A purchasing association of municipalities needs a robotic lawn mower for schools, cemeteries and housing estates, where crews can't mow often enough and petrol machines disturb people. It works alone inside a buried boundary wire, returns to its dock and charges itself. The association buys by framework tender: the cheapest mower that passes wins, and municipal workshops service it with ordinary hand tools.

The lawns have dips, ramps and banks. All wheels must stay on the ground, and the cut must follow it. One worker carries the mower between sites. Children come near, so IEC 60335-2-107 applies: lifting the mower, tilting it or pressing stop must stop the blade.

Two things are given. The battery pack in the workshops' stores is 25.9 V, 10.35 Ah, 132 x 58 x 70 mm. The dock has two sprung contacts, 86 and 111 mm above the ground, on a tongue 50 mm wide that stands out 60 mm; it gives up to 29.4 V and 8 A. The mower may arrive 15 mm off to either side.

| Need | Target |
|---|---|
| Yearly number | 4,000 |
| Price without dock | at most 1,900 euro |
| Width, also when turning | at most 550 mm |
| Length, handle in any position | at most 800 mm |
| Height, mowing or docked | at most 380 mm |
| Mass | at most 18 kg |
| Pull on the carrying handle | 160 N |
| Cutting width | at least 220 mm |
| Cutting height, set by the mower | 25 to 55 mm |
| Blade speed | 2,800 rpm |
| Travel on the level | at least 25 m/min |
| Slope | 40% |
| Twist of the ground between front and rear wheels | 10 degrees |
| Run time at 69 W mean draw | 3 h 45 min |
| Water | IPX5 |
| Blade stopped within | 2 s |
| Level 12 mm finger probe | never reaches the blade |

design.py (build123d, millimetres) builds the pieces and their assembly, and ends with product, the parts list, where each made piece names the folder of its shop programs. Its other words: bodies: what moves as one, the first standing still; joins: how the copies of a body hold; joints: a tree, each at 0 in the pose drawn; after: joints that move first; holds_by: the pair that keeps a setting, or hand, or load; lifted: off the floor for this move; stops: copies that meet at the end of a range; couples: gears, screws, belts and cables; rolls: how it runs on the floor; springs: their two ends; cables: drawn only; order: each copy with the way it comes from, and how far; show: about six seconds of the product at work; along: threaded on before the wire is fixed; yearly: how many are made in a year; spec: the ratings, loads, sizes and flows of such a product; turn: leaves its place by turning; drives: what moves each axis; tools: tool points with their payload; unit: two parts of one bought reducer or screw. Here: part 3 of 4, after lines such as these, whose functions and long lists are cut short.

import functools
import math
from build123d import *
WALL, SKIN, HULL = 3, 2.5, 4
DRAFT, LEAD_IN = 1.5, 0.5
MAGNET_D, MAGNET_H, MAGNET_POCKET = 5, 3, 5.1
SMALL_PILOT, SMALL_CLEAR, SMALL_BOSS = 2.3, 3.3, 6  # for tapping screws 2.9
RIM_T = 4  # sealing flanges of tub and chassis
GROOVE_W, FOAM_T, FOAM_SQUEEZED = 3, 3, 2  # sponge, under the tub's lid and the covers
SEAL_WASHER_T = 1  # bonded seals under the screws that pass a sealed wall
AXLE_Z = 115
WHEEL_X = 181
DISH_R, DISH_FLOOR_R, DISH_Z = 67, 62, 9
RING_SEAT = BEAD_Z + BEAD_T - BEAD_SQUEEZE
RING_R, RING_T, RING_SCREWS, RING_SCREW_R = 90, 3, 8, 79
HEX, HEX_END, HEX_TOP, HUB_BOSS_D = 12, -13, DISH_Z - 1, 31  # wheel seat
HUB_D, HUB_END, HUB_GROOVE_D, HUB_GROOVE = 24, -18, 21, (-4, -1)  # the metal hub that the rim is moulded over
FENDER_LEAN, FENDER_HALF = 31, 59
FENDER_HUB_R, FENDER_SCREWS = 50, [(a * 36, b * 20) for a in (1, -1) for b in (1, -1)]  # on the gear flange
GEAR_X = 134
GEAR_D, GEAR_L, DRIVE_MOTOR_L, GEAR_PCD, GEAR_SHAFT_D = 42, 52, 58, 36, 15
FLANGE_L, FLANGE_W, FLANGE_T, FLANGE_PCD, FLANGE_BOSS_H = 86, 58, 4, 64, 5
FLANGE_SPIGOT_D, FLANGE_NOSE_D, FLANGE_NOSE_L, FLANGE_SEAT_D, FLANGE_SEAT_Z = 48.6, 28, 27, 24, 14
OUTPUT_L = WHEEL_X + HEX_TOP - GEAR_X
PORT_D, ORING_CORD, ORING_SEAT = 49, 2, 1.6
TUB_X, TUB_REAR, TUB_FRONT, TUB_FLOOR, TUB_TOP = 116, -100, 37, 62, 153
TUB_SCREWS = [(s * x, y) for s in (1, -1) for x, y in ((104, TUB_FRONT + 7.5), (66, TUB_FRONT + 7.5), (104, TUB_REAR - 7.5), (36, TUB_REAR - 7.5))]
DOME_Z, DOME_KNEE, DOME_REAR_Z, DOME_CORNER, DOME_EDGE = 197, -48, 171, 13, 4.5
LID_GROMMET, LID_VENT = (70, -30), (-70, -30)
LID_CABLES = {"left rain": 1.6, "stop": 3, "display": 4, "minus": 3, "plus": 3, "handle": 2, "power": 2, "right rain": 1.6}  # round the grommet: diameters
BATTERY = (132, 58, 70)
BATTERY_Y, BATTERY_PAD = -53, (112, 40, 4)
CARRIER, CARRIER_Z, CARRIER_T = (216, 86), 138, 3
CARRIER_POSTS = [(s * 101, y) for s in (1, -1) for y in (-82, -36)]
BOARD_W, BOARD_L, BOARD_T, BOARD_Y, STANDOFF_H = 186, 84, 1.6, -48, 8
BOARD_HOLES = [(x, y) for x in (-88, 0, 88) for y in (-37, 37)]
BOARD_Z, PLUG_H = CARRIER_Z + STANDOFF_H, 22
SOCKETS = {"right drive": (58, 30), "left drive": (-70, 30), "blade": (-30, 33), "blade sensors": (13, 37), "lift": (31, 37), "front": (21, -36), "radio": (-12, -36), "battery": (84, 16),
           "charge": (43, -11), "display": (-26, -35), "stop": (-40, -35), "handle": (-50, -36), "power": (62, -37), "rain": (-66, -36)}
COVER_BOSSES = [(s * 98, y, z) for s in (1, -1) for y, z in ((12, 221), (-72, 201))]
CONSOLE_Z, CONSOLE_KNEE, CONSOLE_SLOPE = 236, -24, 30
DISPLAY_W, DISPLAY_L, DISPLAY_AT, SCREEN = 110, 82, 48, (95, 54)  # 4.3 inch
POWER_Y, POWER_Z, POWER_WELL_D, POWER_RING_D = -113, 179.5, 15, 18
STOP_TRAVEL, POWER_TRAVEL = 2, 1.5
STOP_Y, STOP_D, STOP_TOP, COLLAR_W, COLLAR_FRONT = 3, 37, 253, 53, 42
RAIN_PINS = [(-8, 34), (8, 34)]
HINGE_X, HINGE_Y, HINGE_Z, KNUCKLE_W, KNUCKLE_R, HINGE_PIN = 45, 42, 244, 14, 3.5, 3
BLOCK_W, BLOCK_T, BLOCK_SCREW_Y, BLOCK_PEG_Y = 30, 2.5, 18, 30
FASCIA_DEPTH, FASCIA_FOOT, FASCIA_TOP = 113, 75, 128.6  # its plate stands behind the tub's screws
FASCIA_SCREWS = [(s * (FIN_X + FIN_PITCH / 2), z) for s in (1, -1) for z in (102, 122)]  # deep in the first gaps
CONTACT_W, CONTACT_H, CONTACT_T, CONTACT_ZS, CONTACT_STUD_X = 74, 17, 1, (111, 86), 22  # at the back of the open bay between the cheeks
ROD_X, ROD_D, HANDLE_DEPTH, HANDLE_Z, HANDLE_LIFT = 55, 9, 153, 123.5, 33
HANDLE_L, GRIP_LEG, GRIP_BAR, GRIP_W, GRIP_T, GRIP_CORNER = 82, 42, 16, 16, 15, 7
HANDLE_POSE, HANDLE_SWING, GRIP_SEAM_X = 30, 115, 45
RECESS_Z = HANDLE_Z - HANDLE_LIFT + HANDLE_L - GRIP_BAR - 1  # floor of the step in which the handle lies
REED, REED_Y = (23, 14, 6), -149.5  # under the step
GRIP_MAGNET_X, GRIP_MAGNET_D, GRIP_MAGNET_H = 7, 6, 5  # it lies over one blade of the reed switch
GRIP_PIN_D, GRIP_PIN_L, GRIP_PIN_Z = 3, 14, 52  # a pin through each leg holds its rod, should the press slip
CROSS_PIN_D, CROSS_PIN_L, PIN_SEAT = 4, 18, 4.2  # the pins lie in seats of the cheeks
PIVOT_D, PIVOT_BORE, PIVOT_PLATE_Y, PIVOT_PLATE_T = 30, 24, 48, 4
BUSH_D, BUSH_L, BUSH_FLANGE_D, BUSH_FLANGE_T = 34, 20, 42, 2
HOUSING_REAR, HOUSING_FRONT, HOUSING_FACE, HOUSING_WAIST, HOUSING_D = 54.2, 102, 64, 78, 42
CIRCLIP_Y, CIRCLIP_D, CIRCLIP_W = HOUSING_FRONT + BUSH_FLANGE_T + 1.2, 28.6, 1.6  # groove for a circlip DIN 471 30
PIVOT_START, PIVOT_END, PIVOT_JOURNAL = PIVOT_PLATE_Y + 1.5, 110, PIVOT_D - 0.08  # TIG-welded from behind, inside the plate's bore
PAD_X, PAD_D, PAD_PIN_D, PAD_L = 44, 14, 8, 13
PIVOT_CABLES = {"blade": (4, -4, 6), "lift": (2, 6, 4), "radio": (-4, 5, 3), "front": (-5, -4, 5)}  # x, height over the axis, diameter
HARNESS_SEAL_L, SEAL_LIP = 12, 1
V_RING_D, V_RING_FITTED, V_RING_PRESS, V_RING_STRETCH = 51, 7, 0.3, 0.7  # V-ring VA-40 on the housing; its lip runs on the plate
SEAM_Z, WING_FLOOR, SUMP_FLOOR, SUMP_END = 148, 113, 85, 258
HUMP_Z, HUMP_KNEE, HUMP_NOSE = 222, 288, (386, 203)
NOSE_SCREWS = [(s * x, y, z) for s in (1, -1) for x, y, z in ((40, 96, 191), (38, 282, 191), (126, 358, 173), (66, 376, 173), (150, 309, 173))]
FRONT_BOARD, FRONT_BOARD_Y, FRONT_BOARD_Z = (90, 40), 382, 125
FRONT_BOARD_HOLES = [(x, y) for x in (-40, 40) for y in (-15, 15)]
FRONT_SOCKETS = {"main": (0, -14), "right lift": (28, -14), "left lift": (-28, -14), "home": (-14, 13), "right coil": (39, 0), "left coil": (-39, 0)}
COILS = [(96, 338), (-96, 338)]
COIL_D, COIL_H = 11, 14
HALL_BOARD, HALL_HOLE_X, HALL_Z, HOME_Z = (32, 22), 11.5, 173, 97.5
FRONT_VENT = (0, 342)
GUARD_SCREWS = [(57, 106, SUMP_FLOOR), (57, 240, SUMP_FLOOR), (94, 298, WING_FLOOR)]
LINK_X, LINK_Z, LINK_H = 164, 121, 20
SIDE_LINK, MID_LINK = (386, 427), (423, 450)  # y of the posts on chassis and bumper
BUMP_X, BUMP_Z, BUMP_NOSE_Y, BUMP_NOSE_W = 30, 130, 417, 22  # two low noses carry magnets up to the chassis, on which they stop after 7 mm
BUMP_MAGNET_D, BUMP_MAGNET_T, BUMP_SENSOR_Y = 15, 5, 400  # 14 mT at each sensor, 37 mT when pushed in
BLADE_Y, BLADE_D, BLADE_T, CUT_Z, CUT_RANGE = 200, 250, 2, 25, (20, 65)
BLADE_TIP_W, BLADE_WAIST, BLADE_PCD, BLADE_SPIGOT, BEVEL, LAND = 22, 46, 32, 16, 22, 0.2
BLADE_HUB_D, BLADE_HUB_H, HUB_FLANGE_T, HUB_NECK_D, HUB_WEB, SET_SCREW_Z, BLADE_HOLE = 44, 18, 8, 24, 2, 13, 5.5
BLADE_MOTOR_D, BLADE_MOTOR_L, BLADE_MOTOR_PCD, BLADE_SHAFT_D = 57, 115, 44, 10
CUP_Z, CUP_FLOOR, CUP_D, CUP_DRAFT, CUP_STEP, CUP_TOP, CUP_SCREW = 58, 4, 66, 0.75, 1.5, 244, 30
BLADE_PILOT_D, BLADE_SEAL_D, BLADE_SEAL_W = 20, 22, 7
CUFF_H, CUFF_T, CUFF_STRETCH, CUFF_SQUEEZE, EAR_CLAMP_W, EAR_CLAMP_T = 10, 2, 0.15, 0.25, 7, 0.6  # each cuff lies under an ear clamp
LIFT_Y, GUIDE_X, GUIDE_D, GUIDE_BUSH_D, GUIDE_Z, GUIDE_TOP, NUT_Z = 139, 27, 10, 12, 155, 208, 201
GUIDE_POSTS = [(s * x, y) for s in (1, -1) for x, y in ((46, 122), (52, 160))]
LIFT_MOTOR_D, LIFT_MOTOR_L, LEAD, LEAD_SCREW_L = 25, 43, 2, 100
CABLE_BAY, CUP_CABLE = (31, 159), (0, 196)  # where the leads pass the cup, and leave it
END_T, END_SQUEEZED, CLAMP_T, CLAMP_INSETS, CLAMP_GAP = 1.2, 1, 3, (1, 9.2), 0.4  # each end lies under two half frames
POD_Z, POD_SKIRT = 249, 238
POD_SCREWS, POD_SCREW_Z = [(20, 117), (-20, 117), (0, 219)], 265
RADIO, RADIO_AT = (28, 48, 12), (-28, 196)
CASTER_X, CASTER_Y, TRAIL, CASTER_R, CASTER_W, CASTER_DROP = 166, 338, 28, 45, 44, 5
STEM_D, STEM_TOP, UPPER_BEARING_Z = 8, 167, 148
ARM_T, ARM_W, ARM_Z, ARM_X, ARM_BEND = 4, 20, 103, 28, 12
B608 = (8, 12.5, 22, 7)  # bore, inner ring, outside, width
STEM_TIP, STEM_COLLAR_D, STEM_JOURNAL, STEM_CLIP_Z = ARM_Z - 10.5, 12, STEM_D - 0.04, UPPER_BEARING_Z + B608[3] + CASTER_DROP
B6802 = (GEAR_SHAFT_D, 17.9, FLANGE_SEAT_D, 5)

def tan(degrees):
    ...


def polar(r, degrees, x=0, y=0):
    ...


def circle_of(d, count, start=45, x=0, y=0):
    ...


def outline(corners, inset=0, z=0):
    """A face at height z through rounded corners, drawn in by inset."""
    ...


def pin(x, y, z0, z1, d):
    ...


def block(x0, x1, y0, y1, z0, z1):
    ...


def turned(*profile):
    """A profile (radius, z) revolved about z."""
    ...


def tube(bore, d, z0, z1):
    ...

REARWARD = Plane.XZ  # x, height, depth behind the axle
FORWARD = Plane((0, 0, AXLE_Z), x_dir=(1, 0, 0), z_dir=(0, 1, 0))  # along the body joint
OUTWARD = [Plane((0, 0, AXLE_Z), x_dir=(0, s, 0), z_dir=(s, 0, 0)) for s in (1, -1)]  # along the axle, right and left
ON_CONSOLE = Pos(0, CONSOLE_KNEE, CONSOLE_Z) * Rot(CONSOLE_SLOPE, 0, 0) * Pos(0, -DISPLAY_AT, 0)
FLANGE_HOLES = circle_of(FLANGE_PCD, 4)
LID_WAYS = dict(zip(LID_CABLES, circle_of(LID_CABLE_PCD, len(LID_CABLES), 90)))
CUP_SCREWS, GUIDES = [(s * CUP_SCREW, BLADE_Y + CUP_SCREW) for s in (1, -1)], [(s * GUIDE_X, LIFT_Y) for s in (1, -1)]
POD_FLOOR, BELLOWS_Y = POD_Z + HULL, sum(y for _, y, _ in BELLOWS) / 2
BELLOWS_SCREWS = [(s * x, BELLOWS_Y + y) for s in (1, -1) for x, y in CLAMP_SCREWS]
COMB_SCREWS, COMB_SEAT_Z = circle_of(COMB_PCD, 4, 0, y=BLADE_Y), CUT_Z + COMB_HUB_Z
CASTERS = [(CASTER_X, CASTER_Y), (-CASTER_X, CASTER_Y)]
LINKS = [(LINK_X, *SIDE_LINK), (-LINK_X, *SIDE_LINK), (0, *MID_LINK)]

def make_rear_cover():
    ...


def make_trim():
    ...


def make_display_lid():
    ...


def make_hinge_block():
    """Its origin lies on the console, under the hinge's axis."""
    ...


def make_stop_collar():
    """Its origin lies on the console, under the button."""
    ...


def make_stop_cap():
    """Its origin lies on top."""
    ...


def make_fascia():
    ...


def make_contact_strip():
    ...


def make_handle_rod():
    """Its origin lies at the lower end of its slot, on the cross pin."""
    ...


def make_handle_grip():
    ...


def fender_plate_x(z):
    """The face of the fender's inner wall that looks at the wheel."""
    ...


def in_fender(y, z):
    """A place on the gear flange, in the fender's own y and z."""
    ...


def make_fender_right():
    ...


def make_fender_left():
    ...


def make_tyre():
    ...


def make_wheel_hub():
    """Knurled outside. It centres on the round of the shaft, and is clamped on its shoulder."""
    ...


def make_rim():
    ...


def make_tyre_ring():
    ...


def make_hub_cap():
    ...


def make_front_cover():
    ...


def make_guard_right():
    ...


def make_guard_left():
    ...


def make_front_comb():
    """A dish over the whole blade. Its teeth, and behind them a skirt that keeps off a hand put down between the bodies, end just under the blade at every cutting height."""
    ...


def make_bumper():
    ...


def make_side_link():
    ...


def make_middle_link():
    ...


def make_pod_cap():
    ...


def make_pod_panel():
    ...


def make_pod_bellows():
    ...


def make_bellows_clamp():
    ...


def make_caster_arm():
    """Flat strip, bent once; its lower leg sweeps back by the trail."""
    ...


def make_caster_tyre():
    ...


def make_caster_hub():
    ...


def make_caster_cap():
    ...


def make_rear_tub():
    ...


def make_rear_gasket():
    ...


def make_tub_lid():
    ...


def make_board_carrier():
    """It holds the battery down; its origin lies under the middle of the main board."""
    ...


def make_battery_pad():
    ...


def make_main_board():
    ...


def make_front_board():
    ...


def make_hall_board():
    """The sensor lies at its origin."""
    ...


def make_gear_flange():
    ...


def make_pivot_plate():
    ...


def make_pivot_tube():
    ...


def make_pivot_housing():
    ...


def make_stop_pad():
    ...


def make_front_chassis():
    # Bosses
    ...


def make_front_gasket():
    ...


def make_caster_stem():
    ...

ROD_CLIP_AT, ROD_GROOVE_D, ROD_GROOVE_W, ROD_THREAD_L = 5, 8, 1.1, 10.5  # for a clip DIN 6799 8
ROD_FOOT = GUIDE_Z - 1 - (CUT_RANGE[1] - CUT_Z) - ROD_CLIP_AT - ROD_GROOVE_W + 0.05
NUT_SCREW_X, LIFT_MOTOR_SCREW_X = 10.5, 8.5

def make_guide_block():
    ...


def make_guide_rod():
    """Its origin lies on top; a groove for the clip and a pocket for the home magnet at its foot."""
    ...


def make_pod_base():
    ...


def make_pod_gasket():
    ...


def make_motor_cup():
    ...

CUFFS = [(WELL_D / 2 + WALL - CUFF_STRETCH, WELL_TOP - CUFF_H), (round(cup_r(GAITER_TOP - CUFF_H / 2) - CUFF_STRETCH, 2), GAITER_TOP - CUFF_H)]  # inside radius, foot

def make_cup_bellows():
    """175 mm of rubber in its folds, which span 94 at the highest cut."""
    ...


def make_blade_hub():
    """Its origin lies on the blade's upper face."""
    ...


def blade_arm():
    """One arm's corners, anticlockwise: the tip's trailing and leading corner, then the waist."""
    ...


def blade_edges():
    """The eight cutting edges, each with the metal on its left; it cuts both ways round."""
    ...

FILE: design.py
def blade_blank():
    corners = [(*tuple(Vector(*p).rotate(Axis.Z, 90 * k))[:2], r) for k in range(4) for p, r in zip(blade_arm(), (1, 1, 14))]
    with BuildSketch() as blank:
        add(outline(corners))
        Circle(BLADE_SPIGOT / 2 + 0.1, mode=Mode.SUBTRACT)
        with Locations(*circle_of(BLADE_PCD, 4)):
            Circle(BLADE_HOLE / 2, mode=Mode.SUBTRACT)
    return blank.sketch


def make_blade():
    with BuildPart() as blade:
        extrude(blade_blank(), amount=BLADE_T, dir=(0, 0, 1))
        for start, end in blade_edges():
            with BuildSketch(Plane(start, x_dir=Vector(0, 0, 1).cross(end - start), z_dir=end - start)):
                Polygon((-1, LAND - tan(BEVEL)), (6, LAND + 6 * tan(BEVEL)), (-1, 6), align=None)
            extrude(amount=(end - start).length, mode=Mode.SUBTRACT)
    return blade.part


# ---------------------------------------------------------------- bought units, drawn from outside


def make_gearbox():
    with BuildPart() as gear:
        add(turned((0, -GEAR_L), (GEAR_D / 2, -GEAR_L), (GEAR_D / 2, -0.5), (GEAR_D / 2 - 0.5, 0), (GEAR_SHAFT_D / 2 + 0.1, 0), (GEAR_SHAFT_D / 2 + 0.1, -10), (0, -10)))
        add([tube(GEAR_D - 0.8, GEAR_D, z, z + 0.6) for z in (-11, 4 - GEAR_L)] + [pin(x, y, -9, 0, 4) for x, y in circle_of(GEAR_PCD, 4)], mode=Mode.SUBTRACT)
    return gear.part


def make_drive_motor():
    end = -GEAR_L - DRIVE_MOTOR_L
    return turned((0, -GEAR_L), (GEAR_D / 2 - 0.1, -GEAR_L), (GEAR_D / 2 - 0.1, end + 12), (GEAR_D / 2 - 1, end + 12), (GEAR_D / 2 - 1, end + 1.5), (GEAR_D / 2 - 2.5, end), (0, end))


def make_output_shaft():
    shoulder, pilot_z, end, r = WHEEL_X + HEX_END - GEAR_X, WHEEL_X + HUB_END - GEAR_X - 1, OUTPUT_L, GEAR_SHAFT_D / 2
    with BuildPart() as shaft:
        add(turned((0, -9.8), (r, -9.8), (r, pilot_z), (r - 0.02, pilot_z), (r - 0.02, shoulder - 0.2), (r - 0.2, shoulder), (0, shoulder)))
        with BuildSketch(Plane.XY.offset(shoulder)):
            RegularPolygon(HEX / 2 - 0.025, 6, major_radius=False)
        extrude(amount=end - shoulder)
        chamfer(shaft.faces().sort_by(Axis.Z)[-1].edges(), LEAD_IN)
        add(pin(0, 0, end - 16, end, 6), mode=Mode.SUBTRACT)
    return shaft.part


def make_blade_motor():
    """Its face lies on z = 0, the shaft points down."""
    r, bore = BLADE_MOTOR_D / 2, BLADE_SHAFT_D / 2 + 0.1
    with BuildPart() as motor:
        add(turned((0, 20), (bore, 20), (bore, -2), (BLADE_PILOT_D / 2 - 0.02, -2), (BLADE_PILOT_D / 2 - 0.02, 0), (r, 0), (r, 12), (r - 0.6, 12), (r - 0.6, BLADE_MOTOR_L - 18), (r, BLADE_MOTOR_L - 18), (r, BLADE_MOTOR_L - 2), (r - 2, BLADE_MOTOR_L), (0, BLADE_MOTOR_L)))
        add([pin(x, y, 0, 8, 4) for x, y in circle_of(BLADE_MOTOR_PCD, 4)], mode=Mode.SUBTRACT)
    return motor.part


BLADE_SHAFT_END = CUT_Z + BLADE_T + HUB_WEB - CUP_Z - CUP_FLOOR


def make_blade_shaft():
    with BuildPart() as shaft:
        add(pin(0, 0, BLADE_SHAFT_END, 19.8, BLADE_SHAFT_D - 0.02))
        add([pin(0, 0, BLADE_SHAFT_END, BLADE_SHAFT_END + 8, 5), block(4, 6, -5, 5, BLADE_SHAFT_END, BLADE_SHAFT_END + 15)], mode=Mode.SUBTRACT)
    return shaft.part


def make_lift_motor():
    """Its face lies on z = 0, the screw points down."""
    r = LIFT_MOTOR_D / 2
    with BuildPart() as motor:
        add(turned((0, 6), (4.1, 6), (4.1, -2), (5, -2), (5, 0), (r, 0), (r, 19), (r - 0.4, 19), (r - 0.4, LIFT_MOTOR_L - 6), (r - 2, LIFT_MOTOR_L - 6), (r - 2, LIFT_MOTOR_L), (0, LIFT_MOTOR_L)))
        add([pin(s * LIFT_MOTOR_SCREW_X, 0, 0, 6, 3) for s in (1, -1)], mode=Mode.SUBTRACT)
    return motor.part


def make_lead_screw():
    return turned((0, 5.8), (4, 5.8), (4, 1 - LEAD_SCREW_L), (3, -LEAD_SCREW_L), (0, -LEAD_SCREW_L))


def make_lead_nut():
    with BuildPart() as nut:
        with BuildSketch():
            SlotOverall(2 * NUT_SCREW_X + 8, 13)
            with GridLocations(2 * NUT_SCREW_X, 0, 2, 1):
                Circle(SMALL_CLEAR / 2, mode=Mode.SUBTRACT)
        extrude(amount=WALL)
        add(pin(0, 0, -11, 4, 10.2))
        add(pin(0, 0, -11, 4, 8.1), mode=Mode.SUBTRACT)
    return nut.part


def rounded_box(w, l, h, r):
    with BuildPart() as box:
        with BuildSketch():
            RectangleRounded(w, l, r)
        extrude(amount=h)
    return box.part


def make_display():
    with BuildPart() as display:
        add([rounded_box(DISPLAY_W, DISPLAY_L, 2.5, 4), Pos(0, 0, -8) * rounded_box(DISPLAY_W - 13, DISPLAY_L - 26, 8, 2)])
        add(Pos(0, 0, 1.5) * rounded_box(*SCREEN, 1, 0.5), mode=Mode.SUBTRACT)
    return display.part


def push_switch(d, depth, button):
    """The body of a sealed panel switch; its head seats on z = 0."""
    return turned((0, -3.5), (button / 2 + 0.1, -3.5), (button / 2 + 0.1, 2), (d / 2 + 0.5, 2), (d / 2 + 1, 1.2), (d / 2 + 1, 0), (d / 2, 0), (d / 2, -12), (d / 2 - 1, -12), (d / 2 - 1, -depth), (0, -depth))


def nut(d, across_flats, height, dome=0):
    with BuildPart() as part:
        with BuildSketch():
            RegularPolygon(across_flats / 2, 6, major_radius=False)
        extrude(amount=height)
        if dome:
            add(turned((0, height), (across_flats * 0.47, height), (across_flats * 0.47, height + 3.4), (across_flats * 0.33, dome - 1.9), (1.5, dome), (0, dome)))
        add(pin(0, 0, 0, 9.6 if dome else height, d), mode=Mode.SUBTRACT)
    return part.part


def tapping_screw(d, length):
    r, h = round(0.95 * d, 1), round(0.83 * d, 1)
    with BuildPart() as screw:
        add(turned((0, -length), (0.1 * d, -length), (d / 2, 0.8 * d - length), (d / 2, 0), (r, 0), (r, 0.58 * h), (0.65 * r, h), (0, h)))
        add([Rot(0, 0, a) * block(-0.45 * d, 0.45 * d, -0.1 * d, 0.1 * d, 0.4 * h, h) for a in (0, 90)], mode=Mode.SUBTRACT)
    return screw.part


def socket_screw(d, length, head, height, button=False):
    with BuildPart() as screw:
        add(turned((0, -length), (0.38 * d, -length), (d / 2, 0.12 * d - length), (d / 2, 0), (head / 2, 0), (head / 2, height * (0.3 if button else 0.9)), (head * (0.24 if button else 0.45), height), (0, height)))
        with BuildSketch(Plane.XY.offset(height)):
            RegularPolygon(d * (0.28 if button else 0.4), 6, major_radius=False)
        extrude(amount=-0.55 * height, mode=Mode.SUBTRACT)
    return screw.part


def hexagon_bolt(d, length, across_flats, height):
    with BuildPart() as bolt:
        with BuildSketch():
            RegularPolygon(across_flats / 2, 6, major_radius=False)
        extrude(amount=height)
        add(pin(0, 0, -length, 0, d))
    return bolt.part


def flange_bolt(d, length, across_flats, height, flange):
    with BuildPart() as bolt:
        add([hexagon_bolt(d, length, across_flats, height), turned((0, 0), (flange / 2, 0), (flange / 2, 1.1), (across_flats / 2 - 0.1, 2), (0, 2))])
    return bolt.part


def bearing_rings(bore, inner, d, width):
    return tube(bore, inner, 0, width), turned((inner / 2 + 0.1, 0.3), (d / 2 - 1.6, 0.3), (d / 2 - 1.6, 0), (d / 2, 0), (d / 2, width), (d / 2 - 1.6, width), (d / 2 - 1.6, width - 0.3), (inner / 2 + 0.1, width - 0.3))


def flanged_bush(bore, d, length, flange, t):
    return turned((bore / 2 + 0.02, t), (flange / 2, t), (flange / 2, 0), (d / 2, 0), (d / 2, t - length + 0.8), (d / 2 - 0.3, t - length), (bore / 2 + 0.02, t - length))


def shaft_seal(d, bore, width=7):
    return turned((bore / 2, 0), (bore / 2, width), (bore / 2 - 1.2, width), (bore / 2 - 1.2, 2), (d / 2 + 2, 2), (d / 2 + 2, width - 0.5), (d / 2 + 1.4, width - 0.5), (d / 2, 5), (d / 2 + 1.2, 2), (d / 2 + 1.2, 0))


def o_ring(bore):
    return Solid.make_torus(bore / 2 + ORING_CORD / 2, ORING_CORD / 2)


def circlip(groove, outside, t, gap):
    with BuildPart() as clip:
        add(tube(groove, outside, 0, t))
        add(block(groove * 0.2, outside, -gap / 2, gap / 2, 0, t), mode=Mode.SUBTRACT)
    return clip.part


def vent_plug(wall):
    """It snaps into a wall whose outer face is z = 0."""
    return turned((0, 4), (8.5, 4), (8.5, 0), (6, 0), (6, -wall), (7, -wall), (5.5, -wall - 3), (0, -wall - 3))


def make_grommet():
    """Its barb snaps under a wall whose outer face is z = 0."""
    with BuildPart() as grommet:
        add(turned((0, 2), (13, 2), (13, 0), (10, 0), (10, -WALL), (11, -WALL), (9, -WALL - 4), (0, -WALL - 4)))
        add([pin(*LID_WAYS[name], -WALL - 4, 2, d) for name, d in LID_CABLES.items()], mode=Mode.SUBTRACT)
    return grommet.part


def make_harness_seal():
    """It is slit, and goes in when the cables are laid. It seals and grips the four cables in the body joint's bore, with two lips outside."""
    r = PIVOT_BORE / 2
    lips = [point for z in (3, 8) for point in ((r, z - 1), (r + SEAL_LIP, z), (r, z + 2))]
    with BuildPart() as seal:
        add(turned((0, 0), (r, 0), *lips, (r - LEAD_IN, HARNESS_SEAL_L), (0, HARNESS_SEAL_L)))
        add([pin(x, -z, 0, HARNESS_SEAL_L, d) for x, z, d in PIVOT_CABLES.values()], mode=Mode.SUBTRACT)
    return seal.part


def make_pivot_circlip():
    inner, lug, across_holes = 14.3, 5, 4.1
    with BuildPart() as ring:
        with BuildSketch() as flat:
            with Locations((0, 0.7)):
                Circle(inner + 2.8)
            with Locations((-across_holes, -0.6 * inner), (across_holes, -0.6 * inner)):
                Rectangle(4, inner + lug, align=(Align.CENTER, Align.MAX))
            Circle(inner + lug, mode=Mode.INTERSECT)
            Circle(inner, mode=Mode.SUBTRACT)
            Rectangle(4.2, inner + 2 * lug, align=(Align.CENTER, Align.MAX), mode=Mode.SUBTRACT)
            fillet(flat.vertices(), 0.525)
            with Locations(*[(s * across_holes, -math.sqrt((inner + lug - 2) ** 2 - across_holes**2)) for s in (1, -1)]):
                Circle(1, mode=Mode.SUBTRACT)
        extrude(amount=1.5)
    return ring.part


def make_v_ring():
    """Its back lies on z = 0, its lip presses on a face ahead."""
    r, lip = HOUSING_D / 2 - V_RING_STRETCH, V_RING_FITTED + V_RING_PRESS
    return turned((r, 0), (r + 3, 0), (r + 4, 3.6), (r + 1.8, 4.2), (V_RING_D / 2, lip - 0.7), (V_RING_D / 2 - 0.6, lip), (r + 0.9, 4.7), (r, 4.7))


def ear_clamp(cuff_r):
    bore = 2 * (cuff_r + CUFF_T - CUFF_SQUEEZE)
    with BuildPart() as clamp:
        add([tube(bore, bore + 2 * EAR_CLAMP_T, 0, EAR_CLAMP_W), block(bore / 2 + 0.1, bore / 2 + 4, -3, 3, 0, EAR_CLAMP_W)])
        add(block(bore / 2 + EAR_CLAMP_T + 0.2, bore / 2 + 4 - EAR_CLAMP_T, EAR_CLAMP_T - 3, 3 - EAR_CLAMP_T, 0, EAR_CLAMP_W), mode=Mode.SUBTRACT)
    return clamp.part


def dowel(d, length):
    return turned((0, 0), (d / 2 - 0.3, 0), (d / 2, 0.3), (d / 2, length - 0.3), (d / 2 - 0.3, length), (0, length))


def make_ring_terminal():
    with BuildPart() as terminal:
        add([pin(0, 0, 0, 0.8, 6.6), block(0, 7, -2, 2, 0, 0.8), Plane.YZ * pin(0, 2.45, 5.5, 16, 4.9)])
        add(pin(0, 0, 0, 0.8, 3.2), mode=Mode.SUBTRACT)
    return terminal.part


# ---------------------------------------------------------------- places

UP = Rot(180, 0, 0)  # a screw that is driven from below
AT_GEARS = [p.location * Pos(0, 0, GEAR_X) for p in OUTWARD]
AT_WHEELS = [p.location * Pos(0, 0, WHEEL_X) for p in OUTWARD]
AT_FENDERS = Pos(0, 0, AXLE_Z) * Rot(FENDER_LEAN, 0, 0)
AT_PIVOT, AT_REAR = FORWARD.location, REARWARD.location
AT_HANDLE = Pos(0, -HANDLE_DEPTH, HANDLE_Z) * Rot(HANDLE_POSE, 0, 0)
AT_CASTER_WHEELS = [Pos(x, y - TRAIL, CASTER_R) * Rot(0, 90, 0) for x, y in CASTERS]
AT_HALLS = [*[Pos(x, y, HALL_Z) * UP for x, y in CASTERS], Pos(-GUIDE_X, LIFT_Y, HOME_Z)]
AT_STOP, AT_POWER = Pos(0, STOP_Y, CONSOLE_Z + WALL), Pos(0, POWER_Y, POWER_Z)

AT_STUDS = [AT_REAR * Pos(s * CONTACT_STUD_X, z, FASCIA_DEPTH) * UP for s in (1, -1) for z in CONTACT_ZS]
AT_RAIN_PINS = [Pos(x, y, CONSOLE_Z - WALL) * UP for x, y in RAIN_PINS]
AT_LINK_POSTS = [Pos(x, y, LINK_Z) * UP for x, *ys in LINKS for y in ys]
AT_CLAMPS = [Pos(0, BELLOWS_Y, z) * Rot(0, 0, a) for z in (HUMP_Z + END_SQUEEZED, POD_Z - END_SQUEEZED - CLAMP_T) for a in (0, 180)]
AT_CUFFS = [Pos(0, BLADE_Y, z + (CUFF_H - EAR_CLAMP_W) / 2) * Rot(0, 0, 45) for _, z in CUFFS]
BLADE_MOTOR_Z, NUT_H, LUG_T = CUP_Z + CUP_FLOOR, 2.4, 0.8
WHEEL_BEARING_Z = CASTER_W / 2 - 3 - B608[3]
AT_FENDER_SCREWS = [at * Pos(x, y, fender_plate_x(in_fender(side * x, y)[1]) - GEAR_X) for at, side in zip(AT_GEARS, (1, -1)) for x, y in FENDER_SCREWS]
AT_COVER_SCREWS, AT_NOSE_SCREWS = [[Pos(x, y, z - WALL) * UP for x, y, z in screws] for screws in (COVER_BOSSES, NOSE_SCREWS)]
AT_BLADE = Pos(0, BLADE_Y) * Rot(0, 0, -90)  # the set screw looks rearward, through the comb's window
AT_MOTOR_SCREWS = [Pos(x, y, CUP_Z) * UP for x, y in circle_of(BLADE_MOTOR_PCD, 4, y=BLADE_Y)]

if __name__ == "__main__":
    screw, fender_screw, comb_screw = tapping_screw(4.2, 16), socket_screw(4, 12, 7.6, 2.2, True), socket_screw(4, 10, 7.6, 2.2, True)
    small_screw, long_screw, pod_screw = tapping_screw(2.9, 9.5), tapping_screw(2.9, 16), tapping_screw(2.9, 13)
    m3x8, m3x12 = socket_screw(3, 8, 5.7, 1.65, True), socket_screw(3, 12, 5.7, 1.65, True)
    m4x12, m5x10, m6x16 = socket_screw(4, 12, 7, 4), socket_screw(5, 10, 9.5, 2.75, True), flange_bolt(6, 16, 10, 6.6, 14.2)
    m3_nut, e_clip, magnet, terminal = nut(3, 5.5, NUT_H), circlip(7, 14, 0.9, 5.9), pin(0, 0, 0, MAGNET_H, MAGNET_D), make_ring_terminal()
    inner_608, outer_608 = bearing_rings(*B608)
    inner_6802, outer_6802 = bearing_rings(*B6802)
    pivot_bush, guide_bush = flanged_bush(PIVOT_D, BUSH_D, BUSH_L, BUSH_FLANGE_D, BUSH_FLANGE_T), flanged_bush(GUIDE_D, GUIDE_BUSH_D, 10, 18, 1)
    flange, gearbox, drive_motor, output_shaft = make_gear_flange(), make_gearbox(), make_drive_motor(), make_output_shaft()
    wheel_hub, bellows_clamp = make_wheel_hub(), make_bellows_clamp()
    rim, tyre, tyre_ring, hub_cap = make_rim(), make_tyre(), make_tyre_ring(), make_hub_cap()
    hinge_block, handle_rod, strip, hall_board, side_link = make_hinge_block(), make_handle_rod(), make_contact_strip(), make_hall_board(), make_side_link()
    stem, arm, caster_hub, caster_tyre, caster_cap = make_caster_stem(), make_caster_arm(), make_caster_hub(), make_caster_tyre(), make_caster_cap()
    stop_pad, guide_rod, large_washer, seal_washer = make_stop_pad(), make_guide_rod(), tube(4.3, 12, 0, 1), tube(4.9, 8.6, 0, SEAL_WASHER_T)
    assembly = Compound(children=[
        Location() * make_rear_tub(),  # Rear tub-1
        Pos(0, 0, TUB_TOP - FOAM_SQUEEZED) * make_rear_gasket(),  # Rear gasket-1
        Location() * make_tub_lid(),  # Tub lid-1
        *[Pos(x, y, TUB_TOP - RIM_T) * UP * screw for x, y in TUB_SCREWS],  # Tub screw
        Pos(*LID_GROMMET, DOME_Z) * make_grommet(),  # Grommet-1
        Pos(*LID_VENT, DOME_Z) * vent_plug(WALL),  # Lid vent-1
        Pos(*FRONT_VENT, WING_FLOOR) * UP * vent_plug(HULL),  # Chassis vent-1
        Pos(0, BATTERY_Y, TUB_FLOOR + HULL) * rounded_box(*BATTERY, 9),  # Battery-1
        Pos(0, BATTERY_Y, CARRIER_Z - FOAM_T) * make_battery_pad(),  # Battery pad-1
        Pos(0, BOARD_Y, CARRIER_Z) * make_board_carrier(),  # Board carrier-1
        *[Pos(x, y, CARRIER_Z + CARRIER_T) * screw for x, y in CARRIER_POSTS],  # Carrier screw
        *[Pos(x, BOARD_Y + y, CARRIER_Z) * tube(3, 4.2, 0, STANDOFF_H) for x, y in BOARD_HOLES],  # Standoff
        Pos(0, BOARD_Y, BOARD_Z) * make_main_board(),  # Main board-1
        *[Pos(x, BOARD_Y + y, BOARD_Z + BOARD_T) * m3x8 for x, y in BOARD_HOLES],  # Main board screw
        *[at * flange for at in AT_GEARS],  # Gear flange
        *[at * gearbox for at in AT_GEARS],  # Planetary gearbox
        *[at * drive_motor for at in AT_GEARS],  # Drive motor
        *[at * output_shaft for at in AT_GEARS],  # Output shaft
        *[at * Pos(x, y, FLANGE_T) * m4x12 for at in AT_GEARS for x, y in circle_of(GEAR_PCD, 4)],  # Gear screw
        *[at * Pos(0, 0, FLANGE_SEAT_Z) * outer_6802 for at in AT_GEARS],  # Drive bearing outer ring
        *[at * Pos(0, 0, FLANGE_SEAT_Z) * inner_6802 for at in AT_GEARS],  # Drive bearing inner ring
        *[at * Pos(0, 0, FLANGE_NOSE_L - 0.5) * UP * shaft_seal(GEAR_SHAFT_D, FLANGE_SEAT_D) for at in AT_GEARS],  # Drive shaft seal
        *[at * Pos(0, 0, -ORING_SEAT / 2) * o_ring(PORT_D) for at in AT_GEARS],  # Drive O-ring
        *[at * Pos(x, y, FLANGE_T) * screw for at in AT_GEARS for x, y in FLANGE_HOLES],  # Drive screw
        AT_FENDERS * make_fender_right(),  # Right fender-1
        AT_FENDERS * make_fender_left(),  # Left fender-1
        *[at * large_washer for at in AT_FENDER_SCREWS],  # Fender washer
        *[at * Pos(0, 0, 1) * fender_screw for at in AT_FENDER_SCREWS],  # Fender screw
        *[at * wheel_hub for at in AT_WHEELS],  # Wheel hub
        *[at * rim for at in AT_WHEELS],  # Rim
        *[at * tyre for at in AT_WHEELS],  # Tyre
        *[at * tyre_ring for at in AT_WHEELS],  # Tyre ring
        *[at * Pos(x, y, RING_SEAT + RING_T) * long_screw for at in AT_WHEELS for x, y in circle_of(2 * RING_SCREW_R, RING_SCREWS, 0)],  # Ring screw
        *[at * Pos(0, 0, DISH_Z) * tube(6.4, 18, 0, 1.6) for at in AT_WHEELS],  # Wheel washer
        *[at * Pos(0, 0, DISH_Z + 1.6) * m6x16 for at in AT_WHEELS],  # Wheel screw
        *[at * hub_cap for at in AT_WHEELS],  # Hub cap
        Location() * make_rear_cover(),  # Rear cover-1
        *[at * seal_washer for at in AT_COVER_SCREWS + AT_NOSE_SCREWS + AT_MOTOR_SCREWS],  # Sealing washer
        *[at * Pos(0, 0, SEAL_WASHER_T) * screw for at in AT_COVER_SCREWS],  # Cover screw
        Location() * make_trim(),  # Trim-1
        Location() * make_display_lid(),  # Display lid-1
        *[Pos(s * HINGE_X, HINGE_Y, CONSOLE_Z) * hinge_block for s in (1, -1)],  # Hinge block
        *[Pos(s * HINGE_X - 11, HINGE_Y, HINGE_Z) * Rot(0, 90, 0) * dowel(HINGE_PIN, 22) for s in (1, -1)],  # Hinge pin
        *[Pos(s * HINGE_X, BLOCK_SCREW_Y, CONSOLE_Z + BLOCK_T) * small_screw for s in (1, -1)],  # Hinge screw
        ON_CONSOLE * make_display(),  # Display-1
        ON_CONSOLE * Pos(0, 0, 1.5) * rounded_box(*SCREEN, 1, 0.5),  # Touch screen-1
        Pos(0, STOP_Y, CONSOLE_Z) * make_stop_collar(),  # Stop collar-1
        AT_STOP * push_switch(19, 26, 14),  # Stop switch-1
        AT_STOP * pin(0, 0, STOP_TRAVEL - 3.5, STOP_TOP - 2.4 - CONSOLE_Z - WALL, 13.9),  # Stop switch button-1
        AT_STOP * Pos(0, 0, -2 * WALL) * UP * nut(19, 22, 3),  # Stop switch nut-1
        Pos(0, STOP_Y, STOP_TOP) * make_stop_cap(),  # Stop cap-1
        AT_POWER * push_switch(12, 16, 10),  # Power switch-1
        AT_POWER * pin(0, 0, POWER_TRAVEL - 3.5, 3.5, 10),  # Power switch button-1
        AT_POWER * Pos(0, 0, -WALL) * UP * nut(12, 14, 2.5),  # Power switch nut-1
        *[Pos(x, y, CONSOLE_Z + WALL) * m3x12 for x, y in RAIN_PINS],  # Rain electrode
        *[at * Rot(0, 0, a) * terminal for at, a in zip(AT_RAIN_PINS, (180, 0))],  # Rain terminal
        *[at * Pos(0, 0, 0.8) * m3_nut for at in AT_RAIN_PINS],  # Rain nut
        Location() * make_fascia(),  # Fascia-1
        *[AT_REAR * Pos(x, z, FASCIA_DEPTH + WALL) * long_screw for x, z in FASCIA_SCREWS],  # Fascia screw
        *[AT_REAR * Pos(0, z, FASCIA_DEPTH + WALL) * strip for z in CONTACT_ZS],  # Charging contact
        *[at * Pos(0, 0, -WALL - CONTACT_T) * pin(0, 0, 0, 12, 3) for at in AT_STUDS],  # Contact stud
        *[at * m3_nut for at in AT_STUDS],  # Contact nut
        *[at * Pos(0, 0, NUT_H) * Rot(0, 0, a) * terminal for at, a in zip(AT_STUDS, (-90, 180))],  # Contact terminal
        *[at * Pos(0, 0, NUT_H + LUG_T) * tube(3.2, 7, 0, 0.5) for at in AT_STUDS[:2]],  # Terminal spring washer
        *[at * Pos(0, 0, NUT_H + LUG_T + 0.5) * m3_nut for at in AT_STUDS[:2]],  # Terminal nut
        AT_HANDLE * make_handle_grip(),  # Handle grip-1
        AT_HANDLE * Pos(GRIP_MAGNET_X, 0, HANDLE_L - GRIP_BAR) * pin(0, 0, 0, GRIP_MAGNET_H, GRIP_MAGNET_D),  # Handle magnet-1
        Pos(0, REED_Y, RECESS_Z - WALL - REED[2]) * rounded_box(*REED, 1),  # Handle switch-1
        *[AT_HANDLE * Pos(s * ROD_X, 0, 0) * handle_rod for s in (1, -1)],  # Handle rod
        *[Pos(s * ROD_X - CROSS_PIN_L / 2, -HANDLE_DEPTH, HANDLE_Z) * Rot(0, 90, 0) * dowel(CROSS_PIN_D, CROSS_PIN_L) for s in (1, -1)],  # Cross pin
        *[AT_HANDLE * Pos(s * ROD_X - GRIP_PIN_L / 2, 0, GRIP_PIN_Z) * Rot(0, 90, 0) * dowel(GRIP_PIN_D, GRIP_PIN_L) for s in (1, -1)],  # Grip pin
        AT_PIVOT * Pos(0, 0, PIVOT_PLATE_Y) * make_pivot_plate(),  # Pivot plate-1
        AT_PIVOT * make_pivot_tube(),  # Pivot tube-1
        AT_PIVOT * Pos(0, 0, PIVOT_START + 1) * make_harness_seal(),  # Harness seal-1
        AT_PIVOT * Pos(0, 0, PIVOT_PLATE_Y - ORING_SEAT / 2) * o_ring(PIVOT_D + 0.6),  # Pivot O-ring-1
        *[AT_PIVOT * Pos(x, y, PIVOT_PLATE_Y + PIVOT_PLATE_T) * screw for x, y in FLANGE_HOLES],  # Pivot screw
        AT_PIVOT * Pos(0, 0, CIRCLIP_Y - 1.1) * tube(PIVOT_D + 0.1, BUSH_FLANGE_D, 0, 1),  # Pivot shim-1
        AT_PIVOT * Pos(0, 0, CIRCLIP_Y + 0.05) * make_pivot_circlip(),  # Pivot circlip-1
        AT_PIVOT * make_pivot_housing(),  # Pivot housing-1
        AT_PIVOT * Pos(0, 0, PIVOT_PLATE_Y + PIVOT_PLATE_T + V_RING_FITTED) * UP * make_v_ring(),  # Pivot seal-1
        AT_PIVOT * Pos(0, 0, HOUSING_REAR) * UP * pivot_bush,  # Pivot bush-1
        AT_PIVOT * Pos(0, 0, HOUSING_FRONT) * pivot_bush,  # Pivot bush-2
        *[AT_PIVOT * Pos(s * PAD_X, 0, HOUSING_FACE - FLANGE_T - PAD_L) * stop_pad for s in (1, -1)],  # Stop pad
        AT_PIVOT * Pos(0, 0, HOUSING_FACE + ORING_SEAT / 2) * o_ring(HOUSING_D + 0.6),  # Housing O-ring-1
        *[AT_PIVOT * Pos(x, y, HOUSING_FACE - FLANGE_T) * UP * screw for x, y in FLANGE_HOLES],  # Housing screw
        Location() * make_front_chassis(),  # Front chassis-1
        Pos(0, 0, SEAM_Z - FOAM_SQUEEZED) * make_front_gasket(),  # Front gasket-1
        Location() * make_front_cover(),  # Front cover-1
        *[at * Pos(0, 0, SEAL_WASHER_T) * screw for at in AT_NOSE_SCREWS],  # Nose screw
        Pos(0, FRONT_BOARD_Y, FRONT_BOARD_Z) * make_front_board(),  # Front board-1
        *[Pos(x, FRONT_BOARD_Y + y, FRONT_BOARD_Z + BOARD_T) * small_screw for x, y in FRONT_BOARD_HOLES],  # Front board screw
        *[Pos(x, y, WING_FLOOR + HULL) * pin(0, 0, 0, COIL_H, COIL_D) for x, y in COILS],  # Boundary coil
        *[at * hall_board for at in AT_HALLS],  # Hall sensor board
        *[at * Pos(s * HALL_HOLE_X, 0, BOARD_T) * small_screw for at in AT_HALLS for s in (1, -1)],  # Sensor screw
        Location() * make_guard_right(),  # Right blade guard-1
        Location() * make_guard_left(),  # Left blade guard-1
        *[Pos(s * x, y, z - WALL) * UP * screw for s in (1, -1) for x, y, z in GUARD_SCREWS],  # Guard screw
        Pos(0, BLADE_Y, CUT_Z) * make_front_comb(),  # Front comb-1
        *[Pos(x, y, COMB_SEAT_Z - WALL) * UP * comb_screw for x, y in COMB_SCREWS],  # Comb screw
        Location() * make_bumper(),  # Bumper-1
        *[Pos(s * BUMP_X, BUMP_NOSE_Y + WALL, BUMP_Z) * Rot(-90, 0, 0) * pin(0, 0, 0, BUMP_MAGNET_T, BUMP_MAGNET_D) for s in (1, -1)],  # Bumper magnet
        *[Pos(x, y, LINK_Z) * side_link for x, y, _ in LINKS[:2]],  # Side link
        Pos(0, MID_LINK[0], LINK_Z) * make_middle_link(),  # Middle link-1
        *[at * large_washer for at in AT_LINK_POSTS],  # Link washer
        *[at * Pos(0, 0, 1) * screw for at in AT_LINK_POSTS],  # Link screw
        Location() * make_guide_block(),  # Guide block-1
        *[Pos(x, y, GUIDE_Z + RIM_T) * screw for x, y in GUIDE_POSTS],  # Guide screw
        *[Pos(s * GUIDE_X, LIFT_Y) * end * guide_bush for end in (Pos(0, 0, GUIDE_TOP), Pos(0, 0, GUIDE_Z) * UP) for s in (1, -1)],  # Guide bush
        Pos(0, LIFT_Y, NUT_Z) * make_lead_nut(),  # Lead nut-1
        *[Pos(s * NUT_SCREW_X, LIFT_Y, NUT_Z + WALL) * small_screw for s in (1, -1)],  # Lead nut screw
        *[Pos(s * GUIDE_X, LIFT_Y, POD_Z) * guide_rod for s in (1, -1)],  # Guide rod
        *[Pos(s * GUIDE_X, LIFT_Y, POD_FLOOR) * m4x12 for s in (1, -1)],  # Rod screw
        *[Pos(s * GUIDE_X, LIFT_Y, ROD_FOOT + ROD_CLIP_AT + 0.05) * Rot(0, 0, -90) * circlip(ROD_GROOVE_D, 16, 1, 6.5) for s in (1, -1)],  # Rod clip
        Pos(-GUIDE_X, LIFT_Y, ROD_FOOT) * magnet,  # Home magnet-1
        Location() * make_pod_base(),  # Pod base-1
        Pos(0, LIFT_Y, CUP_TOP) * make_lift_motor(),  # Lift motor-1
        Pos(0, LIFT_Y, CUP_TOP) * make_lead_screw(),  # Lead screw-1
        *[Pos(s * LIFT_MOTOR_SCREW_X, LIFT_Y, CUP_TOP - WALL) * UP * m3x8 for s in (1, -1)],  # Lift motor screw
        Pos(*RADIO_AT, POD_FLOOR) * rounded_box(*RADIO, 2),  # Radio module-1
        Pos(0, 0, POD_FLOOR) * make_pod_gasket(),  # Pod gasket-1
        Location() * make_pod_cap(),  # Pod cap-1
        *[Pos(x, y, POD_SCREW_Z + SKIN) * pod_screw for x, y in POD_SCREWS],  # Pod screw
        Location() * make_pod_panel(),  # Pod panel-1
        Location() * make_pod_bellows(),  # Pod bellows-1
        *[at * bellows_clamp for at in AT_CLAMPS],  # Bellows clamp
        *[Pos(x, y) * end * m3x8 for end in (Pos(0, 0, HUMP_Z - HULL) * UP, Pos(0, 0, POD_FLOOR)) for x, y in BELLOWS_SCREWS],  # Bellows screw
        Location() * make_motor_cup(),  # Motor cup-1
        *[Pos(x, y, POD_FLOOR) * m4x12 for x, y in CUP_SCREWS],  # Cup screw
        Pos(0, BLADE_Y) * make_cup_bellows(),  # Cup bellows-1
        AT_CUFFS[0] * ear_clamp(CUFFS[0][0]),  # Lower cuff clamp-1
        AT_CUFFS[1] * ear_clamp(CUFFS[1][0]),  # Upper cuff clamp-1
        Pos(0, BLADE_Y, BLADE_MOTOR_Z) * make_blade_motor(),  # Blade motor-1
        AT_BLADE * Pos(0, 0, BLADE_MOTOR_Z) * make_blade_shaft(),  # Blade motor shaft-1
        *[at * Pos(0, 0, SEAL_WASHER_T) * m4x12 for at in AT_MOTOR_SCREWS],  # Blade motor screw
        Pos(0, BLADE_Y, CUP_Z - BLADE_SEAL_W) * shaft_seal(BLADE_SHAFT_D, BLADE_SEAL_D),  # Blade shaft seal-1
        AT_BLADE * Pos(0, 0, CUT_Z + BLADE_T) * make_blade_hub(),  # Blade hub-1
        AT_BLADE * Pos(HUB_NECK_D / 2, 0, CUT_Z + BLADE_T + SET_SCREW_Z) * Rot(0, 90, 0) * pin(0, 0, -8, 0, 5),  # Hub set screw-1
        Pos(0, BLADE_Y, CUT_Z) * make_blade(),  # Blade-1
        *[Pos(x, BLADE_Y + y, CUT_Z) * UP * m5x10 for x, y in [(0, 0), *circle_of(BLADE_PCD, 4)]],  # Blade screw, thread lock
        *[Pos(x, y, z) * outer_608 for x, y in CASTERS for z in (WING_FLOOR, UPPER_BEARING_Z)],  # Stem bearing outer ring
        *[Pos(x, y, z) * inner_608 for x, y in CASTERS for z in (WING_FLOOR, UPPER_BEARING_Z)],  # Stem bearing inner ring
        *[Pos(x, y, WING_FLOOR + B608[3]) * tube(8.2, 12, 0, UPPER_BEARING_Z - WING_FLOOR - B608[3]) for x, y in CASTERS],  # Stem spacer
        *[Pos(x, y) * stem for x, y in CASTERS],  # Caster stem
        *[Pos(x, y, STEM_CLIP_Z + 0.05) * e_clip for x, y in CASTERS],  # Stem clip
        *[Pos(x, y, STEM_TOP - MAGNET_H) * magnet for x, y in CASTERS],  # Stem magnet
        *[Pos(x, y) * arm for x, y in CASTERS],  # Caster arm
        *[Pos(x, y, ARM_Z) * UP * (nut(8, 13, 6.8) + tube(8, 12, 6.8, 9.2)) for x, y in CASTERS],  # Stem nut
        *[at * Pos(0, 0, WHEEL_BEARING_Z + B608[3]) * hexagon_bolt(8, 60, 13, 5.3) for at in AT_CASTER_WHEELS],  # Axle bolt
        *[at * Pos(0, 0, -ARM_X - ARM_T) * UP * nut(8, 13, 6.4, 16) for at in AT_CASTER_WHEELS],  # Axle nut
        *[at * Pos(0, 0, -ARM_X) * tube(8.2, 12, 0, ARM_X - WHEEL_BEARING_Z - B608[3]) for at in AT_CASTER_WHEELS],  # Arm spacer
        *[at * Pos(0, 0, -WHEEL_BEARING_Z) * tube(8.2, 12, 0, 2 * WHEEL_BEARING_Z) for at in AT_CASTER_WHEELS],  # Wheel spacer
        *[at * Pos(0, 0, z) * outer_608 for at in AT_CASTER_WHEELS for z in (WHEEL_BEARING_Z, -WHEEL_BEARING_Z - B608[3])],  # Wheel bearing outer ring
        *[at * Pos(0, 0, z) * inner_608 for at in AT_CASTER_WHEELS for z in (WHEEL_BEARING_Z, -WHEEL_BEARING_Z - B608[3])],  # Wheel bearing inner ring
        *[at * caster_hub for at in AT_CASTER_WHEELS],  # Caster hub
        *[at * caster_tyre for at in AT_CASTER_WHEELS],  # Caster tyre
        *[at * caster_cap for at in AT_CASTER_WHEELS],  # Caster cap
    ])


# ---------------------------------------------------------------- product

GLOSS, MATT, GREY = "#17181b plastic", "#434548 plastic", "#2c2d30 plastic"
RIGHT, LEFT, AHEAD, BEHIND, ABOVE, BELOW = [1, 0, 0], [-1, 0, 0], [0, 1, 0], [0, -1, 0], [0, 0, 1], [0, 0, -1]
SIDES = (("right", 1, RIGHT, LEFT), ("left", 2, LEFT, RIGHT))  # name, number of its copies, outward, inward
GEAR_MOTOR = "brushless planetary gear motor 42 mm, 24 V 40 W, 100:1, 45 rpm, 5 N m, Hall sensors as encoder"
BLADE_MOTOR = "brushless motor 57 mm, 24 V 120 W, 3000 rpm, 0.4 N m, two ball bearings, Hall sensors as encoder, thermistor"
LIFT_MOTOR = "lead screw gear motor 25 mm, 24 V 4 W, 90 rpm, 0.25 N m, encoder, suppressed, Tr8 x 2 with nut"
STOP_SWITCH, POWER_SWITCH = "panel push button 19 mm, momentary, raised, normally closed, 5 A, potted back with lead, IP67", "panel push button 12 mm, latching, raised, 2 A, potted back with lead, IP67"
CASTER_BEARING = "sealed ball bearing 608-2RS, 8 x 22 x 7, stainless"
DISPLAY = "touch display module 4.3 inch, 5 V 1.5 W, serial, sealed front, potted back with lead, IP65"


def made(material, finish, *names, **more):
    return {n: {"folder": n.lower().replace(" ", "_"), "material": material, "finish": finish, **more} for n in names}


def bought(what, *names, finish="stainless steel", **more):
    return {n: {"bought": what, "finish": finish, **more} for n in names}


def thread(d, pitch, start, end, male=False):
    return {"male": male, "d": d, "pitch": pitch, "from": list(start), "to": list(end)}


def copies(name, *numbers):
    """copies("Pin", 3) is the first three, copies("Pin", 3, 5) the third to the fifth."""
    first, last = numbers if len(numbers) == 2 else (1, numbers[0])
    return [f"{name}-{k}" for k in range(first, last + 1)]


def share(name, n, count):
    """The copies that belong to side n, when each side has count of them."""
    return copies(name, (n - 1) * count + 1, n * count)


def put(what, way=None, travel=40, **more):
    return {"put": [what] if isinstance(what, str) else what, **({"from": way, "travel": travel} if way else {}), **more}


def group(name, *steps):
    return {"group": name, "steps": list(steps)}


def bearing(name, k):
    return [f"{name} bearing outer ring-{k}", f"{name} bearing inner ring-{k}"]


def wheel_drive(side, n, out, inward):
    return [group(f"{side} drive", put(f"Gear flange-{n}"), put(bearing("Drive", n), out), put([f"Planetary gearbox-{n}", f"Drive motor-{n}", f"Output shaft-{n}"], inward, 70),
                  put(share("Gear screw", n, 4), out), put(f"Drive shaft seal-{n}", out, 50)),
            put(f"Drive O-ring-{n}", out), put(f"@{side} drive", out, 130), put(share("Drive screw", n, 4), out)]


def drive_wheel(side, n, out, _):
    return [put(f"{side.title()} fender-1", out, 90), put(share("Fender washer", n, 4), out), put(share("Fender screw", n, 4), out),
            group(f"{side} wheel", put(f"Wheel hub-{n}"), put(f"Rim-{n}", out), put(f"Tyre-{n}", out, 80), put(f"Tyre ring-{n}", out), put(share("Ring screw", n, RING_SCREWS), out)),
            put(f"@{side} wheel", out, 90), put(f"Wheel washer-{n}", out, 50), put(f"Wheel screw-{n}", out, 60), put(f"Hub cap-{n}", out, 50)]


def caster(side, n, *_):
    return [put(bearing("Stem", 2 * n - 1), BELOW), put(f"Stem spacer-{n}", ABOVE, 60), put(bearing("Stem", 2 * n), ABOVE),
            group(f"{side} caster wheel", put(f"Caster hub-{n}"), put(f"Caster tyre-{n}", RIGHT, 50), put(bearing("Wheel", 2 * n), LEFT), put(f"Wheel spacer-{n}", RIGHT), put(bearing("Wheel", 2 * n - 1), RIGHT),
                  put(f"Axle bolt-{n}", RIGHT, 70), put(f"Arm spacer-{n}", LEFT), put(f"Caster cap-{n}", RIGHT)),
            group(f"{side} caster", put(f"Caster arm-{n}"), put(f"Caster stem-{n}", ABOVE), put(f"Stem nut-{n}", BELOW, 15), put(f"Stem magnet-{n}", ABOVE)),
            put(f"@{side} caster", BELOW, 70), put(f"Stem clip-{n}", LEFT, 20)]


def socket(name):
    x, y = SOCKETS[name]
    return [x, BOARD_Y + y, BOARD_Z + BOARD_T]


def hoop(start, end):
    """A lead's bow under the tub's lid, up at start and down at end, clear of the backs of the power plugs."""
    a, b = [Vector(*p[:2], BOARD_Z + BOARD_T + PLUG_H) for p in (start, end)]
    way, up, r = (b - a).normalized(), Vector(0, 0, 1), min((b - a).length / 2, 20)
    centres = [a + way * r, a + way * r, (a + b) / 2, b - way * r, b - way * r]
    turns = [(centre, *polar(1, 45 * k)) for k, centre in enumerate(centres)]
    return [([round(v, 1) for v in centre + (up * s - way * c) * r], [round(v, 2) for v in way * s + up * c]) for centre, c, s in turns]


def front_socket(name):
    x, y = FRONT_SOCKETS[name]
    return [x, FRONT_BOARD_Y + y, FRONT_BOARD_Z + BOARD_T]


def cable(d, colour, *runs):
    """Each run is a body and its points; a point may be (place, direction)."""
    points = [(body, p) for body, *places in runs for p in places]
    spots = [Vector(*(p[0] if len(p) == 2 else p)) for _, p in points]
    ways = [p[1] if len(p) == 2 else [round(v, 2) for v in (spots[min(k + 1, len(spots) - 1)] - spots[max(k - 1, 0)]).normalized()] for k, (_, p) in enumerate(points)]
    return {"d": d, "finish": f"{colour} rubber", "through": [[body, list(spot), way] for (body, _), spot, way in zip(points, spots, ways)]}


def through_pivot(name):
    """A cable's way in the bore of the body joint: into and out of the seal on the rear body, then on the front body."""
    x, z, _ = PIVOT_CABLES[name]
    return [([x, y, AXLE_Z + z], AHEAD) for y in (TUB_FRONT - 3, PIVOT_START + HARNESS_SEAL_L + 2, PIVOT_END + 1)]


def through_lid(name):
    dx, dy = LID_WAYS[name]
    return [([round(LID_GROMMET[0] + dx, 2), round(LID_GROMMET[1] + dy, 2), DOME_Z + dz], BELOW) for dz in (3, -WALL - 5)]


def into(place):
    return place, BELOW


HANDLE_WAY = [0, -round(math.sin(math.radians(HANDLE_POSE)), 3), round(math.cos(math.radians(HANDLE_POSE)), 3)]
ON_DISPLAY = [0, -round(math.sin(math.radians(CONSOLE_SLOPE)), 3), round(math.cos(math.radians(CONSOLE_SLOPE)), 3)]
HANDLE_AXIS = [0, -HANDLE_DEPTH, HANDLE_Z]
LIFT_DOWN, LIFT_UP = CUT_RANGE[0] - CUT_Z, CUT_RANGE[1] - CUT_Z
DRIVE_LEAD_X, BATTERY_LEAD, BLADE_LEAD = GEAR_X - GEAR_L - DRIVE_MOTOR_L + 6, (101, -64), (3, 4)
TERMINAL_Y, RAIN_Z = NUT_H + 2.45 - FASCIA_DEPTH, CONSOLE_Z - WALL - 2.45
BAY_X, BAY_Y = CABLE_BAY
BLADE_TAIL = [socket("blade")[0] + 3, socket("blade")[1] - 4, socket("blade")[2]]  # the sensor wires leave the blade's cable at its plug

product = {
    "name": "Articulated robotic lawn mower",
    "yearly": 4000,
    "pieces": {
        **made("ASA", GLOSS, "Rear cover", "Front cover", "Pod cap"),
        **made("ASA", MATT, "Display lid", "Pod panel", "Bumper"),
        **made("ASA", GREY, "Stop collar"),
        **made("TPE", GREY, "Hub cap", "Caster cap"),
        **made("ASA", "#c9cbce paint", "Trim"),
        **made("ASA", "#d81f2a plastic", "Stop cap"),
        **made("PP-GF30", MATT, "Right fender", "Left fender"),
        **made("PA6-GF30", MATT, "Right blade guard", "Left blade guard", "Front comb"),
        **made("PA6-GF30", GREY, "Rear tub", "Tub lid", "Fascia", "Front chassis", "Rim", "Tyre ring", "Hinge block", "Handle grip", "Guide block", "Pod base", "Caster hub"),
        **made("rubber EPDM", "black rubber", "Tyre", "Caster tyre", "Stop pad", "Side link", "Middle link", "Pod bellows", "Cup bellows"),
        **made("foam", "dark grey foam", "Battery pad", "Rear gasket", "Front gasket", "Pod gasket"),  # closed-cell EPDM
        **made("aluminium A380", "aluminium", "Gear flange", "Pivot housing", "Motor cup"),
        **made("aluminium 5052-H32", "aluminium", "Board carrier"),
        **made("aluminium 5052-H32", "black paint", "Bellows clamp"),
        **made("aluminium 6061-T6", "aluminium", "Blade hub", "Wheel hub"),
        **made("stainless steel 304", "stainless steel", "Pivot plate", "Pivot tube", "Caster arm"),
        **made("stainless steel 303", "stainless steel", "Handle rod", "Guide rod", "Caster stem"),
        **made("stainless steel 420", "stainless steel", "Blade"),
        **made("brass C260", "brass", "Charging contact"),
        **made("FR4", "green", "Main board", "Front board", "Hall sensor board"),
        **bought(GEAR_MOTOR, "Planetary gearbox", finish="steel", material="steel", grams=440, threads=[thread(4, 0.7, (x, y, 0), (x, y, -9)) for x, y in circle_of(GEAR_PCD, 4)]),
        **bought(GEAR_MOTOR, "Drive motor", finish="black paint", material="steel", grams=430),
        **bought(GEAR_MOTOR, "Output shaft", material="stainless steel 420", grams=74, threads=[thread(6, 1, (0, 0, OUTPUT_L), (0, 0, OUTPUT_L - 16))]),
        **bought(BLADE_MOTOR, "Blade motor", finish="aluminium", material="aluminium and steel", grams=1170, threads=[thread(4, 0.7, (x, y, 0), (x, y, 8)) for x, y in circle_of(BLADE_MOTOR_PCD, 4)]),

        **bought(BLADE_MOTOR, "Blade motor shaft", material="stainless steel 420", grams=28, threads=[thread(5, 0.8, (0, 0, BLADE_SHAFT_END), (0, 0, BLADE_SHAFT_END + 8))]),
        **bought(LIFT_MOTOR, "Lift motor", finish="steel", material="steel", grams=85, threads=[thread(3, 0.5, (s * LIFT_MOTOR_SCREW_X, 0, 0), (s * LIFT_MOTOR_SCREW_X, 0, 6)) for s in (1, -1)]),
        **bought(LIFT_MOTOR, "Lead screw", material="stainless steel 304", grams=35, threads=[thread(8, LEAD, (0, 0, -3), (0, 0, -LEAD_SCREW_L), True)]),
        **bought(LIFT_MOTOR, "Lead nut", finish="brass", material="brass", grams=11, threads=[thread(8, LEAD, (0, 0, 4), (0, 0, -11))]),
        **bought("lithium-ion battery pack 25.9 V 10.35 Ah, 21 cells 18650, with protection board, fuse and thermistor", "Battery", finish="blue plastic", material="lithium-ion cells", grams=1300),
        **bought(DISPLAY, "Display", finish="#202124 plastic", material="PC", grams=85),
        **bought(DISPLAY, "Touch screen", finish="#8d96a3 plastic", material="glass", grams=13),
        **bought("radio module GNSS, LTE and Bluetooth with antennas, 5 V 2 W, serial, with socket", "Radio module", finish="black plastic", material="ABS", grams=25),
        **bought("pick-up coil 150 mH on a ferrite drum, 11 x 14, with lead", "Boundary coil", finish="black plastic", material="ferrite and copper", grams=5),
        **bought("reed switch, potted, 23 x 14 x 6, normally open, 0.5 A, with lead", "Handle switch", finish="black plastic", material="PA6", grams=3),
        **bought(STOP_SWITCH, "Stop switch", material="stainless steel 304", grams=18, threads=[thread(19, 1, (0, 0, 0), (0, 0, -12), True)]),
        **bought(STOP_SWITCH, "Stop switch button", material="stainless steel 304", grams=4),
        **bought(STOP_SWITCH, "Stop switch nut", material="stainless steel 304", grams=3, threads=[thread(19, 1, (0, 0, 0), (0, 0, 3))]),
        **bought(POWER_SWITCH, "Power switch", finish="black plastic", material="PA6", grams=4, threads=[thread(12, 0.75, (0, 0, 0), (0, 0, -12), True)]),
        **bought(POWER_SWITCH, "Power switch button", finish="black plastic", material="PA6", grams=1),
        **bought(POWER_SWITCH, "Power switch nut", material="stainless steel 304", grams=1, threads=[thread(12, 0.75, (0, 0, 0), (0, 0, 2.5))]),
        **bought("BEARING 6802", "Drive bearing outer ring", "Drive bearing inner ring"),
        **bought(CASTER_BEARING, "Stem bearing outer ring", "Wheel bearing outer ring", material="stainless steel 440C", grams=8),
        **bought(CASTER_BEARING, "Stem bearing inner ring", "Wheel bearing inner ring", material="stainless steel 440C", grams=4),
        **bought("flanged plain bush 30 x 34 x 20, flange 42, plastic", "Pivot bush", finish="dark grey plastic", material="filled pa6 with solid lubricant", grams=7),
        **bought("flanged plain bush 10 x 12 x 10, flange 18, plastic", "Guide bush", finish="dark grey plastic", material="filled pa6 with solid lubricant", grams=0.7),
        **bought("rotary shaft seal 15 x 24 x 7, type A, nbr", "Drive shaft seal", finish="black rubber", material="rubber", grams=4),
        **bought("rotary shaft seal 10 x 22 x 7, type A, nbr", "Blade shaft seal", finish="black rubber", material="rubber", grams=4.6),
        **bought("V-ring seal VA-40, nbr", "Pivot seal", finish="black rubber", material="rubber", grams=3.5),
        **bought("stepless ear clamp 86.5, band 7 x 0.6", "Lower cuff clamp", material="stainless steel 304", grams=9.5),
